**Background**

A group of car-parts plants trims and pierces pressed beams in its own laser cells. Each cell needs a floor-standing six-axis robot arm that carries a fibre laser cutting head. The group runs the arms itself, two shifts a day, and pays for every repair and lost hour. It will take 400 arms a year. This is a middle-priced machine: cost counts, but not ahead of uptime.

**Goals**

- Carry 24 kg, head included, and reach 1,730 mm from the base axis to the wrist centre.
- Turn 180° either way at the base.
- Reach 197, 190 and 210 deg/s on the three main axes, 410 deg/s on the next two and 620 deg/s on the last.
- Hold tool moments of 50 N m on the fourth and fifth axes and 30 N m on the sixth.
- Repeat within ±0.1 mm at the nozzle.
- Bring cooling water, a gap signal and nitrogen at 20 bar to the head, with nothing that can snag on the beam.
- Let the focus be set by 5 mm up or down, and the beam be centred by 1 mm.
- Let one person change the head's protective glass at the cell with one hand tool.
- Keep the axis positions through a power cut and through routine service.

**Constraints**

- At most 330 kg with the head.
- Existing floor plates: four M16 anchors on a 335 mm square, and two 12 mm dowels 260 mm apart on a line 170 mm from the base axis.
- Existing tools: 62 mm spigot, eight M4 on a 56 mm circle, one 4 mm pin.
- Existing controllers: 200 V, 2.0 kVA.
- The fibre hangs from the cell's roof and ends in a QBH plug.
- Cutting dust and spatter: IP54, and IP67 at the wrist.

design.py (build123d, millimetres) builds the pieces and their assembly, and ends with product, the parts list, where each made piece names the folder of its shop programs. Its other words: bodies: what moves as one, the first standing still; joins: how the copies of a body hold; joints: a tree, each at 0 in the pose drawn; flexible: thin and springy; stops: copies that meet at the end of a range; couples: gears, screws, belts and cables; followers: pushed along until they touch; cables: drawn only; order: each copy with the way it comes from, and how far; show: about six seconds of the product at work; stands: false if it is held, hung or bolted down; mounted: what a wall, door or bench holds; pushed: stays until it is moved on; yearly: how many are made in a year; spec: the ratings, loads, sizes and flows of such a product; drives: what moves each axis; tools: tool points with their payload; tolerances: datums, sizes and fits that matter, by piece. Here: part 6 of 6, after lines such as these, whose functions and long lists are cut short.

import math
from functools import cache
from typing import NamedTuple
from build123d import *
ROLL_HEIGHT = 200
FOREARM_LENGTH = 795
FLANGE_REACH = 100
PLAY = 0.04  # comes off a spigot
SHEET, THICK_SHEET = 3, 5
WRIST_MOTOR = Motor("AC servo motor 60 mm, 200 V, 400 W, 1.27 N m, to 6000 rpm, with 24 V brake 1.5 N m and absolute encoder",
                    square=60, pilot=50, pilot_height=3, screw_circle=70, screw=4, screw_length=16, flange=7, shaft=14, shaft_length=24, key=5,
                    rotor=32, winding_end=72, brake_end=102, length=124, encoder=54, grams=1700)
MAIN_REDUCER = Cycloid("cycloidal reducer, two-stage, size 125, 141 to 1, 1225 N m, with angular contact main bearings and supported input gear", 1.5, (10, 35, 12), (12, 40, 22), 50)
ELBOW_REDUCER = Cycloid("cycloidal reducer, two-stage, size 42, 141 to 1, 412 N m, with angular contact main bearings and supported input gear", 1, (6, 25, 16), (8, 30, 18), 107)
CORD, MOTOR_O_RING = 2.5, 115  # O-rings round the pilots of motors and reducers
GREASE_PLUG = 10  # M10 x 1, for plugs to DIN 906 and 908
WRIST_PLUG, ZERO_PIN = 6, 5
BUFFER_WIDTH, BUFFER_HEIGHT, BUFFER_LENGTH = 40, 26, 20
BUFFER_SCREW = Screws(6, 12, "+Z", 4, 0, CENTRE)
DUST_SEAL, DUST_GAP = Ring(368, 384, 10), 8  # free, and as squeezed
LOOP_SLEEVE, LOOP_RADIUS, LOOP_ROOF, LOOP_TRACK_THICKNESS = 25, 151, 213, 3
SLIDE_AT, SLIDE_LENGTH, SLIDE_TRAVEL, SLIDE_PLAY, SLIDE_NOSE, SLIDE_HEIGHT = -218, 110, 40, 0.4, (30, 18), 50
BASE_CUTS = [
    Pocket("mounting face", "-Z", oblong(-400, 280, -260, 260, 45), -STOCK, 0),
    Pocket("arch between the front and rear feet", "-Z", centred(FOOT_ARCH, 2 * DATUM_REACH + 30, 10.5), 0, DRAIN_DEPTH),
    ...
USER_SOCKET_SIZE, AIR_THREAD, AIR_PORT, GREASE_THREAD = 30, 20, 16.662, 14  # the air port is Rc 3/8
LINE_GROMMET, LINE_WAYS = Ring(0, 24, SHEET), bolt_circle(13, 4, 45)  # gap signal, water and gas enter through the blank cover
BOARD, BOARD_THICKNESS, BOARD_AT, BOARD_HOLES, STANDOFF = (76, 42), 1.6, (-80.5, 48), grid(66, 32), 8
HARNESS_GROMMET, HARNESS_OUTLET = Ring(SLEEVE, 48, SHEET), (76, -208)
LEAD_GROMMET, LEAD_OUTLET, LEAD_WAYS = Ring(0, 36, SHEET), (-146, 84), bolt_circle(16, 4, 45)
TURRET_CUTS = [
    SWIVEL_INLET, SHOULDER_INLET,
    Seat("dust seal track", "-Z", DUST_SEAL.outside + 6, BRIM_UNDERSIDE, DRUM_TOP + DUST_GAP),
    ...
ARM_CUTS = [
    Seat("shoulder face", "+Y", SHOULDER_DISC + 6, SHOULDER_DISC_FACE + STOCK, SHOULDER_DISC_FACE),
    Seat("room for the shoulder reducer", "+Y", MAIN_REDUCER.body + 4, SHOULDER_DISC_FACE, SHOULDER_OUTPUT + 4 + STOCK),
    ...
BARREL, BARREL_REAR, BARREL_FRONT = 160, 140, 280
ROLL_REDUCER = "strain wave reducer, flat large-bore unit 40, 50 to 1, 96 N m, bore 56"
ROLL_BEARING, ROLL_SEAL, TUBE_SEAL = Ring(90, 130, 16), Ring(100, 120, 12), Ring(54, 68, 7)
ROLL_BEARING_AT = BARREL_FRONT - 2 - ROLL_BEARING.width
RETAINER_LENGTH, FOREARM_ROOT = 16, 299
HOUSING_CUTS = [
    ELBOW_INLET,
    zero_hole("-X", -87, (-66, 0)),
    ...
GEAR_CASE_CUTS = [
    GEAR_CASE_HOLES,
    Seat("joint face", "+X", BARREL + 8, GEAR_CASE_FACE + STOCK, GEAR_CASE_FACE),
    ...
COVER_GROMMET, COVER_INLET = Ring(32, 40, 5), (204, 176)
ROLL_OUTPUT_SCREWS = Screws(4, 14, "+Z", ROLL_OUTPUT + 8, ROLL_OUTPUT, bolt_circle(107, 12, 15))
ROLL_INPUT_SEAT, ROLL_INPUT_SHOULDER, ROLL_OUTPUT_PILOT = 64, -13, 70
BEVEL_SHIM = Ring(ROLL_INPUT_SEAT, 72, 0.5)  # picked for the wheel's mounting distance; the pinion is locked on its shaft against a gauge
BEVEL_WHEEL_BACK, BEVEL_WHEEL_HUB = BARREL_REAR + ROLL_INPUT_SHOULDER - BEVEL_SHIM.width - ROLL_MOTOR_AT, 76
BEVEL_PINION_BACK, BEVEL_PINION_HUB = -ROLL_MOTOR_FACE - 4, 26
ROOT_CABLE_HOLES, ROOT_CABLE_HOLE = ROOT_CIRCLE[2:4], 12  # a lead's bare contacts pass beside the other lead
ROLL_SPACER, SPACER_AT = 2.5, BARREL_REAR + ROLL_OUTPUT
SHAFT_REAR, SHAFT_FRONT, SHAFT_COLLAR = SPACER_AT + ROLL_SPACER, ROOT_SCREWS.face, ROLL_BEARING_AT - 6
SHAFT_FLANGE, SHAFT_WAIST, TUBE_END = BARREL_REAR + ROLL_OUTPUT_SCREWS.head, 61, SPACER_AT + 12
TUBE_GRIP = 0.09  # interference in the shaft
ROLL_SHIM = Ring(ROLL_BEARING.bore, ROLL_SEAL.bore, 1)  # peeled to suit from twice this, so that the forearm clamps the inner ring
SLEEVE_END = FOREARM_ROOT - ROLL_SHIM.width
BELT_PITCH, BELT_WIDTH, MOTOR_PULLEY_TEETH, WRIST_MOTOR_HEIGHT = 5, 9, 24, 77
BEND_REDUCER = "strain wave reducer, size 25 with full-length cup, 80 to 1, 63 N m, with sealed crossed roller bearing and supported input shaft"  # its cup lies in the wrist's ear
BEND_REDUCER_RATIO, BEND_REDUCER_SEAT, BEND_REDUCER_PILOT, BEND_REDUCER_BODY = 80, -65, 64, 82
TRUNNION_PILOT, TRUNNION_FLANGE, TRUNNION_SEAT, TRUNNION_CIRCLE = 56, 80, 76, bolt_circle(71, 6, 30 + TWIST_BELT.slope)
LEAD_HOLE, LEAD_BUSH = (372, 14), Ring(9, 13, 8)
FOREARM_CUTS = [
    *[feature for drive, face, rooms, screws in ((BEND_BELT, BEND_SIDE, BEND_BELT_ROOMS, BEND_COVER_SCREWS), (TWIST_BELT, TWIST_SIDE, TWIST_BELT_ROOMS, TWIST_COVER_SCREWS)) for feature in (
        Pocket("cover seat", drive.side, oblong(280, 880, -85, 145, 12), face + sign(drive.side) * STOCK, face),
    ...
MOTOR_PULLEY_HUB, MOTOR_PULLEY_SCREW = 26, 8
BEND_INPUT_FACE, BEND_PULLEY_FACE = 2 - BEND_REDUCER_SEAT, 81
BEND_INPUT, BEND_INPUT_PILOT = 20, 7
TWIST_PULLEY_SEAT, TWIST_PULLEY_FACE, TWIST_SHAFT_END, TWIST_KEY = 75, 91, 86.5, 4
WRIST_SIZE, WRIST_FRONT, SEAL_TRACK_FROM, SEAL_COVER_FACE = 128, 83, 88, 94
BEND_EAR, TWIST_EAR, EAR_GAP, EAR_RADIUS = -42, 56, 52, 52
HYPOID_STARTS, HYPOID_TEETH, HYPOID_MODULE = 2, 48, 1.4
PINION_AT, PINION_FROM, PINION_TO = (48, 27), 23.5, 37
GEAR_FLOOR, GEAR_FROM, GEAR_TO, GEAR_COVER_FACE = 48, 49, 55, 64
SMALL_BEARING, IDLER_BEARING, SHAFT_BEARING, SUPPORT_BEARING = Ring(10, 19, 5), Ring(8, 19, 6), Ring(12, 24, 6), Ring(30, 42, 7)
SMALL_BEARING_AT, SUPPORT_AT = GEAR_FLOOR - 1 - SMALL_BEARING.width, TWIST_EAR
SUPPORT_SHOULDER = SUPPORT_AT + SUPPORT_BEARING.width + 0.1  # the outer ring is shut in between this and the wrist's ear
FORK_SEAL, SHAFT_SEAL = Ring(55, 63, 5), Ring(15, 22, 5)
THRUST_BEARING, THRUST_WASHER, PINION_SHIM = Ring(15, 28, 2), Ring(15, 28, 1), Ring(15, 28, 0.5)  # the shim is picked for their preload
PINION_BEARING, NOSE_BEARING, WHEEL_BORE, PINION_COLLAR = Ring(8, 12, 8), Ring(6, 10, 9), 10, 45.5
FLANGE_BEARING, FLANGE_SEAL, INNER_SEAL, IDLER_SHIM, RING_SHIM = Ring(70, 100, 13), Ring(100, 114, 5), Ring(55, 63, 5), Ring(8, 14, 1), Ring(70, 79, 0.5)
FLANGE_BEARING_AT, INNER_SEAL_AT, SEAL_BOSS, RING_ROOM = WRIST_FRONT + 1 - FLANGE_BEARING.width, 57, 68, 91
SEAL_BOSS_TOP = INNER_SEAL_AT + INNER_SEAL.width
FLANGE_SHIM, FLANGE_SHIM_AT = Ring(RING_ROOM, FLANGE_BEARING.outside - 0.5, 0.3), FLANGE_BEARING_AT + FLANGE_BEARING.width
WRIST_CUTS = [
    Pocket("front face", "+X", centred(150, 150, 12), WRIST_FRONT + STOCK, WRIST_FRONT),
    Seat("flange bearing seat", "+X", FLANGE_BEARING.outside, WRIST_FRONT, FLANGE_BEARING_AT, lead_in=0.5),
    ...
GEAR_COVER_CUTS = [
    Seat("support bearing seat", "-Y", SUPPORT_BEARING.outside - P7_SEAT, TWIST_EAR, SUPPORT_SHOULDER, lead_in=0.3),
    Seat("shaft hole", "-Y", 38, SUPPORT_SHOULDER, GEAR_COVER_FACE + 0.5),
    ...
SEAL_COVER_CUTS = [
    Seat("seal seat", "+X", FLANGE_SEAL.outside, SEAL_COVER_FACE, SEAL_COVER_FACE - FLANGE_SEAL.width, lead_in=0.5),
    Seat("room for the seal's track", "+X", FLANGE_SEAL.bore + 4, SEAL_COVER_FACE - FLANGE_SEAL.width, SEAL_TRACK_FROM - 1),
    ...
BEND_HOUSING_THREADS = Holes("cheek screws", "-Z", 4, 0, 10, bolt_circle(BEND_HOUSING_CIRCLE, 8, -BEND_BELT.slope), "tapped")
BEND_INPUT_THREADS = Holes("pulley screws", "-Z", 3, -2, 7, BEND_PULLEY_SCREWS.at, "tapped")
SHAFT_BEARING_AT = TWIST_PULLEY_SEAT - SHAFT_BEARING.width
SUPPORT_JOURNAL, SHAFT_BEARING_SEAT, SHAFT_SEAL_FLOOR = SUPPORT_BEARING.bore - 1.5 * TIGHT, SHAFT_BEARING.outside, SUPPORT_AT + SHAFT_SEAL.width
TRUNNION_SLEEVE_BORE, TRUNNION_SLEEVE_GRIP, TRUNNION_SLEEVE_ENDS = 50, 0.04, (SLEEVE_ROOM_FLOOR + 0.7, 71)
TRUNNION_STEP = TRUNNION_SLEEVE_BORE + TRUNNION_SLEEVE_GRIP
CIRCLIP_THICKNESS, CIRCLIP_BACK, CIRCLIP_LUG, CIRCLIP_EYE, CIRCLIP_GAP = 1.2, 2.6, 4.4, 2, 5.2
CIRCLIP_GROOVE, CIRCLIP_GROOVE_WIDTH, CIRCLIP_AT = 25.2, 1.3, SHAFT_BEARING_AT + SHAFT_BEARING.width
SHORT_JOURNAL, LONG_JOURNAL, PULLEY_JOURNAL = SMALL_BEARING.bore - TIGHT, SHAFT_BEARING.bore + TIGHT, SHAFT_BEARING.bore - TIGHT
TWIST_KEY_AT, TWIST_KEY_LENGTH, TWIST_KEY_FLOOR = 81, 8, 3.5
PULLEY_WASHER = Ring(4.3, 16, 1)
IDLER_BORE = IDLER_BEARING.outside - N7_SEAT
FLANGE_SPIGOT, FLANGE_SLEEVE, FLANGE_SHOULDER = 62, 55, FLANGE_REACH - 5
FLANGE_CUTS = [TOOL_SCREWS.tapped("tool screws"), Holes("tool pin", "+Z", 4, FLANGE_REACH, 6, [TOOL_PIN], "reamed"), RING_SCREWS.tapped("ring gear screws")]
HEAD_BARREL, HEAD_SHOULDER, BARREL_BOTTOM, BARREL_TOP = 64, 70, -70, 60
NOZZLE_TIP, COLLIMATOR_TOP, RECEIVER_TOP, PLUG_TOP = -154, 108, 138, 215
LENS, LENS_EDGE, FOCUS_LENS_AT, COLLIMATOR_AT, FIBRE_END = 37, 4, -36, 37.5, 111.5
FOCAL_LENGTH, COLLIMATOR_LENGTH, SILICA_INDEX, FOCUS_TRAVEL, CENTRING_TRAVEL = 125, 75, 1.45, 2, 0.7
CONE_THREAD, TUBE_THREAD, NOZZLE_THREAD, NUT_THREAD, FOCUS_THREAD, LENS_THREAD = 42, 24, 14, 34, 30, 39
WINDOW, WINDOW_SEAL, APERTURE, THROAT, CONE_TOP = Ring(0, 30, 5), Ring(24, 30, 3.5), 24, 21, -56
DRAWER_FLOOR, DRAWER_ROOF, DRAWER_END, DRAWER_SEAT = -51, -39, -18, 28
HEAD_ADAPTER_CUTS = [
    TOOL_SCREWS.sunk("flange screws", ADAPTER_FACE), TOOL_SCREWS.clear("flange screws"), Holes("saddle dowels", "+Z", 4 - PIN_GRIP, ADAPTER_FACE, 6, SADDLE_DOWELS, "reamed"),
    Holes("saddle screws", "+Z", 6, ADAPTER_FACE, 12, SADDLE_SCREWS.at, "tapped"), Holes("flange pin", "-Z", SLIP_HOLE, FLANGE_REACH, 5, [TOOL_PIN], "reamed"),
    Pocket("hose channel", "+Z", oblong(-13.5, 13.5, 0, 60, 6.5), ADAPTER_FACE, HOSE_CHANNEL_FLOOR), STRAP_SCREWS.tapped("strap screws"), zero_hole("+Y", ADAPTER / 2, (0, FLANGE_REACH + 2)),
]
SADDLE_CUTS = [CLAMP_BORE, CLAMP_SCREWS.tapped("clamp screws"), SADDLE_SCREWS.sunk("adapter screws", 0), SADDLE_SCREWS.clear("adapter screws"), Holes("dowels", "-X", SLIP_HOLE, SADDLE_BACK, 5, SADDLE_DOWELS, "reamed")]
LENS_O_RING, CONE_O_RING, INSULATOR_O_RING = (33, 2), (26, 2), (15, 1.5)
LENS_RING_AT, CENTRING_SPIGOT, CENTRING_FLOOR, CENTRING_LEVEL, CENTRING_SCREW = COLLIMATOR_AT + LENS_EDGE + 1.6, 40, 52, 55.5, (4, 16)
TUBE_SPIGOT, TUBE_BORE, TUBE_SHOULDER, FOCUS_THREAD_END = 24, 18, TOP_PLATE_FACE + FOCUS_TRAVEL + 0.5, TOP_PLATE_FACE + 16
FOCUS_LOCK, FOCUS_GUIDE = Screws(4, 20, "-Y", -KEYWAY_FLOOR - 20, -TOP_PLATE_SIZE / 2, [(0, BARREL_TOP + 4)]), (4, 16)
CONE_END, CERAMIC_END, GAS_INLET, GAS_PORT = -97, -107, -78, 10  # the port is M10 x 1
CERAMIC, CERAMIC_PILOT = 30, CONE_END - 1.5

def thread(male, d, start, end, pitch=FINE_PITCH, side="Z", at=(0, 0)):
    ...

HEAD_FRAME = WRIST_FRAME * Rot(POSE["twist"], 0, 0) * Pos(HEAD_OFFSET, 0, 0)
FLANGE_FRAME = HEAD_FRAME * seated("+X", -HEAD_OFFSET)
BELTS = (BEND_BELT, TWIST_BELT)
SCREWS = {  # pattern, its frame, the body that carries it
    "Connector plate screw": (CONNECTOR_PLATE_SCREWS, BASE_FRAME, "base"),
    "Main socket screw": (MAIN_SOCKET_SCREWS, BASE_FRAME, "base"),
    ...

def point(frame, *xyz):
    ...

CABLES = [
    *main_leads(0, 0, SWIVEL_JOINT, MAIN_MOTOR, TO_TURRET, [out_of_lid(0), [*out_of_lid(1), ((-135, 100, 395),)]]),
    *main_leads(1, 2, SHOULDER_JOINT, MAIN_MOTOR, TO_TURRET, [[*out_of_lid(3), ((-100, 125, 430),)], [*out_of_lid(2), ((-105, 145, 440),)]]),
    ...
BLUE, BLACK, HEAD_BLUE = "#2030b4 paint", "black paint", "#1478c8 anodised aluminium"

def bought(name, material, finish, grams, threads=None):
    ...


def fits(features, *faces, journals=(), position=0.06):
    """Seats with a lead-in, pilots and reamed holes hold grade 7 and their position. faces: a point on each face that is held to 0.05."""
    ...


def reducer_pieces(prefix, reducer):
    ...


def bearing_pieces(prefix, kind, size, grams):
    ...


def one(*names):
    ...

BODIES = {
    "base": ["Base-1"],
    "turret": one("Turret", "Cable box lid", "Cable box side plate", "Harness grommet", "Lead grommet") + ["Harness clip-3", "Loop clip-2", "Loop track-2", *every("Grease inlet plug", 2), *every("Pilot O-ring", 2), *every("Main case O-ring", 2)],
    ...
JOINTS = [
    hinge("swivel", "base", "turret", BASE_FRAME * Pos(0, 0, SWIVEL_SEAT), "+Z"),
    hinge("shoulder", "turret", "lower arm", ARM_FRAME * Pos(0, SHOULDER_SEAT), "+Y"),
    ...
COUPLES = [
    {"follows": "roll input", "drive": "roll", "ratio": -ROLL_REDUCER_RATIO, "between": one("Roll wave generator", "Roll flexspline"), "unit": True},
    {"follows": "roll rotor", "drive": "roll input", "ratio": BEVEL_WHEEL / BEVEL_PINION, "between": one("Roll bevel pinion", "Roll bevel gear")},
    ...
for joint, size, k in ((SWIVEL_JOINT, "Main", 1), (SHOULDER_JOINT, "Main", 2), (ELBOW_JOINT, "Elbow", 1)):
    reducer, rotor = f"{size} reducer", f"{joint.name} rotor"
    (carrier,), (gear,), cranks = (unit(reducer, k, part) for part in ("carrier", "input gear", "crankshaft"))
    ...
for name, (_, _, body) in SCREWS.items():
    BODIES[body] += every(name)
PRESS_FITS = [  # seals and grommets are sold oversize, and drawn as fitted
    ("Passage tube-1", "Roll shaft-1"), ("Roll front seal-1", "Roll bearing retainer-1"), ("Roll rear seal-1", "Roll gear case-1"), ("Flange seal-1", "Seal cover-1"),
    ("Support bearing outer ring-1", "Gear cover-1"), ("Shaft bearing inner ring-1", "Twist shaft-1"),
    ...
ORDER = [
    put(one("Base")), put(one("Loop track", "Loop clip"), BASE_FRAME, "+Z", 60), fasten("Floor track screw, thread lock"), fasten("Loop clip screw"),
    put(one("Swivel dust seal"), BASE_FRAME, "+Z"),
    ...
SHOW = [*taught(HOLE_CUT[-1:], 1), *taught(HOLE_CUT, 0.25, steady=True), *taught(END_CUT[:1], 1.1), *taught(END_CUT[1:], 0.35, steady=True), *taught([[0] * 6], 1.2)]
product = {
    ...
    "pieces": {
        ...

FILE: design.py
        **reducer_pieces("Main reducer", MAIN_REDUCER), **reducer_pieces("Elbow reducer", ELBOW_REDUCER),
        "Roll circular spline": bought(ROLL_REDUCER, "alloy steel", BLUE, 1900),
        "Roll flexspline": bought(ROLL_REDUCER, "alloy steel", "bright steel", 850, ROLL_OUTPUT_SCREWS.tapped().threads()),
        "Roll wave generator": bought(ROLL_REDUCER, "alloy steel", "ground steel", 650),
        "Bend circular spline": bought(BEND_REDUCER, "alloy steel", BLUE, 480, BEND_HOUSING_THREADS.threads()),
        "Bend flexspline": bought(BEND_REDUCER, "alloy steel", BLUE, 400),
        "Bend wave generator": bought(BEND_REDUCER, "alloy steel", "ground steel", 200, BEND_INPUT_THREADS.threads()),
        "Bend input bearing": bought(BEND_REDUCER, "bearing steel", "ground steel", 18),
        "Bend tail bearing": bought(BEND_REDUCER, "bearing steel", "ground steel", 6),
        "Bend input seal": bought(BEND_REDUCER, "rubber NBR", "black rubber", 3),
        "Roll bevel pinion": bought("spiral bevel pinion, module 1.5, 30 teeth, hardened and lapped", "alloy steel", "ground steel", 110,
                                    [thread(False, 4, -BEVEL_PINION_HUB / 2, -WRIST_MOTOR.shaft / 2, 0.7, "X", (0, BEVEL_PINION_BACK - 5))]),
        "Roll bevel gear": bought("spiral bevel gear, module 1.5, 51 teeth, hardened and lapped", "alloy steel", "ground steel", 200,
                                  [thread(False, 4, way * BEVEL_WHEEL_HUB / 2, way * ROLL_INPUT_SEAT / 2, 0.7, "X", (0, BEVEL_WHEEL_BACK - 4.5)) for way in (1, -1)]),
        "Hypoid pinion": bought(f"high-ratio hypoid pinion, {HYPOID_STARTS} teeth, offset {PINION_AT[1]}, hardened, ground, lapped with its ring", "alloy steel", "ground steel", 40),
        "Hypoid ring gear": bought(f"high-ratio hypoid ring gear, {HYPOID_TEETH} teeth, hardened, lapped with its pinion", "alloy steel", "ground steel", 310),
        "Motor pulley": bought("timing pulley HTD 5M, 24 teeth, 9 mm belt, bore 14, keyway", "aluminium", "aluminium", 40,
                               [thread(False, 4, -MOTOR_PULLEY_HUB / 2, -WRIST_MOTOR.shaft / 2, 0.7, "X", (0, MOTOR_PULLEY_SCREW))]),
        **{f"{title} belt": {**bought(f"timing belt HTD 5M, 9 wide, endless, {drive.belt_teeth * BELT_PITCH} long", "rubber", "black rubber", drive.belt_teeth * 0.15), "flexible": True}
           for title, drive in zip(("Bend", "Twist"), BELTS)},
        **bearing_pieces("Roll bearing", "sealed crossed roller bearing", ROLL_BEARING, 750),
        **bearing_pieces("Flange bearing", "crossed roller bearing", FLANGE_BEARING, 350),
        **bearing_pieces("Support bearing", "sealed ball bearing 6806 C3,", SUPPORT_BEARING, 24),
        **bearing_pieces("Shaft bearing", "sealed ball bearing 6901 C3,", SHAFT_BEARING, 11),
        **bearing_pieces("Small bearing", "ball bearing 6800 C3,", SMALL_BEARING, 5),
        "Pinion bearing": bought(f"drawn cup needle bearing BK0808, closed end, {PINION_BEARING}", "bearing steel", "ground steel", 3),
        "Thrust bearing": bought(f"needle thrust bearing AXK1528, {THRUST_BEARING}", "bearing steel", "ground steel", 4),
        "Thrust washer": bought(f"hardened thrust bearing washer AS1528, {THRUST_WASHER}", "bearing steel", "ground steel", 3),
        "Nose bearing": bought(f"drawn cup needle bearing HK0609, {NOSE_BEARING}", "bearing steel", "ground steel", 2.5),
        **bearing_pieces("Idler bearing", "ball bearing 698 MC6,", IDLER_BEARING, 7),  # the widest class of radial play, since both its rings are pressed
        **{name: bought(f"rotary shaft seal {size}, type A", "rubber NBR", "black rubber", size.bore * size.width / 14)
           for name, size in (("Roll front seal", ROLL_SEAL), ("Roll rear seal", TUBE_SEAL), ("Flange seal", FLANGE_SEAL), ("Flange inner seal", INNER_SEAL),
                              ("Fork seal", FORK_SEAL), ("Twist shaft seal", SHAFT_SEAL))},
        "Roll shim": bought(f"laminated shim ring {ROLL_SHIM}", "stainless steel", "stainless steel", 6),
        **{name: bought(f"split rubber grommet {size}", "rubber", "black rubber", size.outside / 6)
           for name, size in (("Harness grommet", HARNESS_GROMMET), ("Cover grommet", COVER_GROMMET), ("Forearm grommet", LEAD_BUSH))},
        "Lead grommet": bought(f"split rubber grommet for four leads, hole {LEAD_GROMMET.outside}", "rubber", "black rubber", 9),
        "Line grommet": bought(f"split rubber grommet for four lines, hole {LINE_GROMMET.outside}", "rubber", "black rubber", 4),
        "Root grommet": bought(f"split rubber sealing insert for two leads, hole {ROOT_CABLE_HOLE}", "rubber", "black rubber", 1.2),
        "Lead coupler": bought("coupler block with latched, keyed crimp plugs: power 4 poles and brake 2 poles at 4.2 mm pitch, 600 V, 9 A; encoder 6 poles at 3 mm pitch", "PA6 V0", "black plastic", 70),
        "Swivel dust seal": bought(f"self-adhesive soft felt ring {DUST_SEAL}", "felt", "dark grey felt", 30),
        "Cable tie": {**bought("cable tie 4.8 x 200", "PA6", "black plastic", 1.2), "flexible": True},
        "Earth lug": bought("serrated ring terminal M5, 2.5 mm2", "copper", "nickel", 1.5),
        "Bevel shim": bought(f"shim ring {BEVEL_SHIM}, from a set in steps of 0.05", "steel", "bright steel", 3),
        "Ring gear shim": bought(f"shim ring {RING_SHIM}, from a set in steps of 0.02", "steel", "bright steel", 4),
        "Flange bearing shim": bought(f"shim ring {FLANGE_SHIM}, from a set in steps of 0.02", "steel", "bright steel", 3),
        "Idler shim": bought(f"shim ring DIN 988 {IDLER_SHIM}", "steel", "bright steel", 0.4),
        "Pinion shim": bought(f"shim ring {PINION_SHIM}, from a set in steps of 0.01", "steel", "bright steel", 1.7),
        "Shaft bearing circlip": bought(f"bore circlip DIN 472 {SHAFT_BEARING.outside} x {CIRCLIP_THICKNESS}, groove {CIRCLIP_GROOVE} x {CIRCLIP_GROOVE_WIDTH}", "spring steel", "blackened steel", 1.4),
        "Pulley washer": bought(f"large washer {PULLEY_WASHER}", "steel", "zinc steel", 1.5),
        "Pulley key": bought("parallel key DIN 6885 A 4 x 4 x 8", "steel", "bright steel", 1),
        "Gear key": bought("parallel key DIN 6885 A 3 x 3 x 6", "steel", "bright steel", 0.4),
        "Idler pin": {"bought": "ISO2338 8x16"},
        "Dowel": {"bought": "ISO2338 4x10"},
        "Set screw, thread lock": {"bought": "ISO4026 M4x6"},
        "Centring screw": {"bought": "ISO4026 M{}x{}".format(*CENTRING_SCREW), "finish": "stainless steel"},
        "Focus guide screw, thread lock": {"bought": "ISO4026 M{}x{}".format(*FOCUS_GUIDE), "finish": "stainless steel"},
        "Top plate washer": {"bought": "ISO7089 M4", "finish": "stainless steel"},
        "Wrist grease plug": {"bought": f"ISO4026 M{WRIST_PLUG}x6"},
        "Forearm plug, thread lock": {"bought": "ISO4026 M8x8"},
        "Buffer screw, thread lock": {"bought": f"ISO4762 M{BUFFER_SCREW.size}x{BUFFER_SCREW.length}"},
        "Air plug": bought("taper plug R 3/8 with hexagon socket", "brass", "nickel", 14, [thread(True, AIR_PORT, 0, -10, 1.337)]),
        "Grease plug": bought("screw plug DIN 908 M10 x 1", "steel", "zinc steel", 8, [thread(True, GREASE_PLUG, 0, -8)]),
        "Grease inlet plug": bought("taper plug DIN 906 M10 x 1", "steel", "zinc steel", 4, [thread(True, GREASE_PLUG, 0, -8)]),
        "Grease fitting": bought("push-in fitting M10 x 1 to 8 mm tube", "brass", "nickel", 22, [thread(True, GREASE_PLUG, 0, -8)]),
        "Grease union": bought("bulkhead union M10 x 1 to 8 mm tube", "brass", "nickel", 32, [thread(False, GREASE_PLUG, 14, 3), thread(True, GREASE_THREAD, 0, -12)]),
        "Grease union nut": bought("panel nut M14 x 1", "brass", "nickel", 5, [thread(False, GREASE_THREAD, 0, 6)]),
        **{name: {"bought": f"ORING {bore:g}x{CORD}"} for name, bore in (("Pilot O-ring", MOTOR_O_RING), ("Main case O-ring", MAIN_REDUCER.o_ring), ("Elbow case O-ring", ELBOW_REDUCER.o_ring))},
        "Stop buffer": bought(f"urethane stop buffer {BUFFER_WIDTH} x {BUFFER_HEIGHT} x {BUFFER_LENGTH}, 95 Shore A, on a steel plate", "rubber", "black rubber", 45),
        "Harness clip": bought("saddle clip for 36 mm conduit", "steel", "zinc steel", 50),
        "Loop clip": bought(f"band clip on a foot, for two {LOOP_SLEEVE} mm conduits", "steel", "zinc steel", 70),
        "Power connector": bought("heavy-duty rectangular connector, bulkhead, 36 poles, 40 A and 10 A, 500 V", "aluminium", "grey paint", 220),
        "Signal connector": bought("heavy-duty rectangular connector, bulkhead, 40 poles, 5 A", "aluminium", "grey paint", 170),
        "User connector": bought("circular connector JL05-2A20-29, 17 poles, with cap", "aluminium", "black paint", 60),
        "Air union": bought("bulkhead union Rc 3/8 to 8 mm tube", "brass", "nickel", 55, [thread(False, AIR_PORT, 14, 3, 1.337), thread(True, AIR_THREAD, 0, -12)]),
        "Air union nut": bought("panel nut M20 x 1", "brass", "nickel", 9, [thread(False, AIR_THREAD, 0, 6)]),
        "Standoff": bought("hexagon standoff M3 x 8, male and female", "brass", "nickel", 1.5, [thread(True, 3, 0, -SHEET, 0.5), thread(False, 3, STANDOFF, 2, 0.5)]),

        "Backup battery": bought("encoder backup battery, lithium primary cell 3.6 V 2 Ah, in a flanged holder", "ABS", "white plastic", 28),
        "Terminal strip": bought("terminal strip, 8 poles, 20 A", "PA6", "black plastic", 60),
        "Process unit": bought("cutting head supply unit 24 V: gas valve 25 bar, water manifold, gap sensor amplifier, with hose fittings", "aluminium", "light grey paint", 650),
        "Focusing lens": bought(f"fused silica lens {LENS} mm, f {FOCAL_LENGTH}", "glass", "clear", 12),
        "Collimating lens": bought(f"fused silica lens {LENS} mm, f {COLLIMATOR_LENGTH}", "glass", "clear", 12),
        "Protective window": bought(f"fused silica window {WINDOW.outside} x {WINDOW.width}", "glass", "clear", 8),
        "Lens O-ring": {"bought": "ORING {}x{}".format(*LENS_O_RING)},
        "Cone O-ring": {"bought": "ORING {}x{}".format(*CONE_O_RING)},
        "Window seal": bought(f"spring-energised PTFE face seal {WINDOW_SEAL} with retaining rib, 25 bar", "PTFE", "white plastic", 2),  # drawn as fitted, 0.4 under its free height
        "Insulator O-ring": {"bought": "ORING {}x{}".format(*INSULATOR_O_RING)},
        "Contact pin": bought("sprung contact pin in an insulating sleeve, 2.5 x 16", "brass", "brass", 0.4),
        "Fibre receiver": bought("QBH fibre coupling, water cooled", "stainless steel", "stainless steel", 140, [thread(True, TUBE_THREAD, COLLIMATOR_TOP, COLLIMATOR_TOP - 9)]),
        "Fibre plug": bought("QBH fibre coupling, water cooled", "stainless steel", "aluminium", 160),
        "Source plug": bought("QBH fibre plug for the laser source", "stainless steel", "aluminium", 160),
        "Sensor line plug": bought("circular cable plug, 8 poles", "brass", "nickel", 35),
        "Chiller plug": bought("twin quick coupling for 6 mm water hose", "brass", "nickel", 45),
        "Gas plug": bought("quick coupling for 8 mm gas hose, 35 bar", "brass", "nickel", 45),
        "Gas fitting": bought("screwed compression fitting M10 x 1 to 6 mm tube, with insert sleeve, 40 bar", "brass", "nickel", 19, [thread(True, GAS_PORT, 0, -8)]),
        "Sensor socket": bought("coaxial socket, M5 stud", "brass", "nickel", 6, [thread(True, 5, 0, -4, 0.8)]),
        "Nozzle insulator": bought("ceramic nozzle holder 30 mm, M14 x 1, with contact pad", "ceramic", "white", 14, [thread(False, NOZZLE_THREAD, CERAMIC_END, CONE_END)]),
        **{name: {"bought": f"{pattern.standard} M{pattern.size}x{pattern.length}", "finish": "stainless steel" if body == "flange" else "blackened steel"} for name, (pattern, _, body) in SCREWS.items()},
    },
    "bodies": BODIES,
    "joins": [*([*pair, "press"] for pair in PRESS_FITS), ["Lens barrel-1", "Head clamp-1", "clamp"], ["Window seal-1", "Window drawer-1", "snap"], ["Shaft bearing circlip-1", "Trunnion-1", "snap"],
              ["Swivel dust seal-1", "Base-1", "glue"], ["Contact pin-1", "Sensor cone-1", "glue"], ["Cable tie-1", "Harness bracket-1", "tie"]],
    "joints": JOINTS,
    "couples": COUPLES,
    "followers": [{"joint": "swivel stop", "between": one("Stop slide", "Turret"), "pushed": True}],
    "stops": [{"joint": "swivel stop", "at": way * SLIDE_TRAVEL, "between": [f"Stop buffer-{k}", "Base-1"]} for k, way in ((5, 1), (6, -1))],
    # Motor torque x ratio x efficiency, or the reducer's rating if less: 141 x 0.8 on the main axes, 85 x 0.7 for roll, 80 x 0.7 for bend, 54 x 0.6 for twist.
    "drives": [{"joint": joint, "by": [f"{motor} motor stator-{k}", f"{motor} motor rotor-{k}"], "rated": rated, "peak": peak, "speed": speed, "brake": True, **more}
               for joint, motor, k, rated, peak, speed, more in (
                   ("swivel", "Main", 1, 1225, 3000, 197, {}), ("shoulder", "Main", 2, 1225, 3000, 190, {}), ("elbow", "Elbow", 1, 412, 1000, 210, {}),
                   ("roll", "Wrist", 1, 75, 200, 410, {}), ("bend", "Wrist", 2, 63, 135, 410, {}), ("twist", "Wrist", 3, 40, 80, 620, {"with": "bend"}))],
    "tools": [{"on": "Tool flange-1", "at": list(point(FLANGE_FRAME, 0, 0, FLANGE_REACH)), "payload_kg": 24}],
    # Rails, fused in the controller's cabinet (three-phase 200 V, 2.0 kVA), but for the last two:
    #   motor power, 200 V, six amplifiers, through the power connector: swivel and shoulder 13 A, peak 38 A, and elbow 7 A, peak 17 A, on 2.5 mm2;
    #     each wrist motor 2.8 A, peak 8.5 A, on 0.5 mm2, bend and twist by way of the lead coupler; all cores in ETFE for 150 C, since they lie bundled
    #   brakes, 24 V, 3.6 A in all, six brake outputs; each pair runs in its motor's power lead, and the returns meet on the terminal strip
    #   earth, 2.5 mm2 from the power connector to the base's earth screw, and a core in each power lead to that motor's housing and its link
    #   encoders, 5 V, 0.9 A in all, six serial inputs, through the signal connector and each motor's thin lead
    #   process unit and gap sensor, 24 V, 0.5 A, from the gap controller by the green line; 17 user wires, 2 A, from user connector to user connector
    #   encoder backup, 3.6 V, 0.2 mA, from the battery through fuse and diode on its board to the signal connector
    # The cell's stop buttons and door switches open the cabinet's two contactors: that cuts motor power and laser, and drops the brakes.
    "cables": CABLES,
    "order": ORDER,
    "show": SHOW,
    "stands": False,
    "mounted": ["Base-1"],
    "tolerances": {
        "Base": fits(BASE_CUTS), "Turret": fits(TURRET_CUTS), "Lower arm": fits(ARM_CUTS, position=0.1), "Roll gear case": fits(GEAR_CASE_CUTS),
        "Elbow housing": fits(HOUSING_CUTS, (BARREL_REAR, 66, ROLL_HEIGHT), (ROLL_BEARING_AT, 62, ROLL_HEIGHT)),
        "Roll shaft": fits([], (45, 0, SHAFT_REAR), (47, 0, ROLL_BEARING_AT), journals=[
            (ROLL_BEARING.bore, ROLL_BEARING_AT + 8, "h6"), (ROLL_BEARING.bore - PLAY, SHAFT_FRONT - 8, "js7"), (ROLL_OUTPUT_PILOT - PLAY, SPACER_AT, "js7"), (TUBE_SEAL.bore, TUBE_END - 5, "H7")]),
        "Passage tube": fits([], journals=[(TUBE_SEAL.bore + TUBE_GRIP, TUBE_END - 5, "h7")]),
        "Seal sleeve": fits([], journals=[(ROLL_BEARING.bore, SLEEVE_END - 8, "H6"), (ROLL_SEAL.bore, SLEEVE_END - 8, "h8")]),
        "Roll bearing retainer": fits([], (60, 0, -2), journals=[(ROLL_BEARING.outside - PLAY, -0.5, "js7"), (ROLL_SEAL.outside, RETAINER_LENGTH - 6, "H8")]),
        "Forearm": fits(FOREARM_CUTS, (FOREARM_LENGTH, BEND_REDUCER_SEAT, 40), (FOREARM_LENGTH, TRUNNION_SEAT, 31)),
        "Wrist body": fits(WRIST_CUTS, (-40, BEND_EAR, 0), (-30, TWIST_EAR, 0), (FLANGE_BEARING_AT, 0, 48), (WRIST_FRONT, 0, 57), position=0.035),
        "Gear cover": fits(GEAR_COVER_CUTS, (-20, SUPPORT_SHOULDER, 0), position=0.035),
        "Seal cover": fits(SEAL_COVER_CUTS, (FLANGE_SHIM_AT + FLANGE_SHIM.width, 0, 48)),
        "Trunnion": fits([], (31, 0, TRUNNION_SEAT), (11, 0, SHAFT_BEARING_AT), journals=[
            (SUPPORT_JOURNAL, SUPPORT_AT + 4, "js6"), (TRUNNION_STEP, SHAFT_BEARING_AT, "js6"), (TRUNNION_PILOT - PLAY, TRUNNION_SEAT - 2, "js6"),
            (SHAFT_BEARING_SEAT, SHAFT_BEARING_AT + 3, "H7"), (SHAFT_SEAL.outside, SUPPORT_AT + 3, "H8")]),
        "Trunnion sleeve": fits([], journals=[(TRUNNION_SLEEVE_BORE, GEAR_COVER_FACE, "H6"), (FORK_SEAL.bore, GEAR_COVER_FACE, "h8")]),
        "Twist shaft": fits([], journals=[(SHORT_JOURNAL, SMALL_BEARING_AT + 3, "js5"), (SHAFT_SEAL.bore, SHAFT_SEAL_FLOOR, "h8"), (LONG_JOURNAL, SHAFT_BEARING_AT + 3, "js5"),
                                          (PULLEY_JOURNAL, TWIST_PULLEY_SEAT + 1, "js6")]),
        "Twist idler": fits([], journals=[(IDLER_BORE, GEAR_FROM + 3, "JS6")]), "Twist gear": fits([], journals=[(WHEEL_BORE, GEAR_FROM + 3, "H6")]),
        "Twist pulley": fits([], journals=[(SHAFT_BEARING.bore, TWIST_KEY_AT, "H7")]), "Bend pulley": fits([], journals=[(BEND_INPUT_PILOT - PLAY, BEND_INPUT_FACE - 1, "js8")]),
        "Tool flange": fits(FLANGE_CUTS, (37, 0, FLANGE_SHIM_AT), journals=[
            (FLANGE_BEARING.bore, FLANGE_BEARING_AT + 6, "h6"), (FLANGE_SPIGOT - PLAY, FLANGE_REACH - 2, "js6"), (FLANGE_SEAL.bore, SEAL_TRACK_FROM + 3, "h8"), (FLANGE_SLEEVE - PLAY, SEAL_BOSS_TOP, "js8")]),
        "Head adapter": fits(HEAD_ADAPTER_CUTS, journals=[(FLANGE_SPIGOT, FLANGE_REACH - 2, "H7")]), "Head saddle": fits(SADDLE_CUTS),
        "Sensor cone": fits([], (18, 0, CONE_TOP), (13, 0, CONE_TOP - 1.5), journals=[(CERAMIC, CONE_END - 0.5, "H8")]),
        "Lens barrel": fits([], (14, 0, DRAWER_FLOOR), (14, 0, DRAWER_ROOF), journals=[(LENS + 0.1, 0, "H8"), (HEAD_BARREL, 0, "h8")]),
        "Head top plate": fits([], journals=[(TUBE_SPIGOT, BARREL_TOP, "H7")]), "Collimator tube": fits([], journals=[(TUBE_SPIGOT - PLAY, BARREL_TOP - 3, "js7")]),
        "together": [["Wrist body", "Gear cover"]],
    },
    "spec": {
        "grams": 268000 + 3500,
        "volts": 200, "watts": 2000, "ip": 54,
        "flows": [{"of": "nitrogen", "bar": 20, "in": list(point(HEAD_FRAME, 0, 37, GAS_INLET)), "out": list(point(HEAD_FRAME, 0, 0, NOZZLE_TIP + 2)), "bore": 1.5}],
    },
}
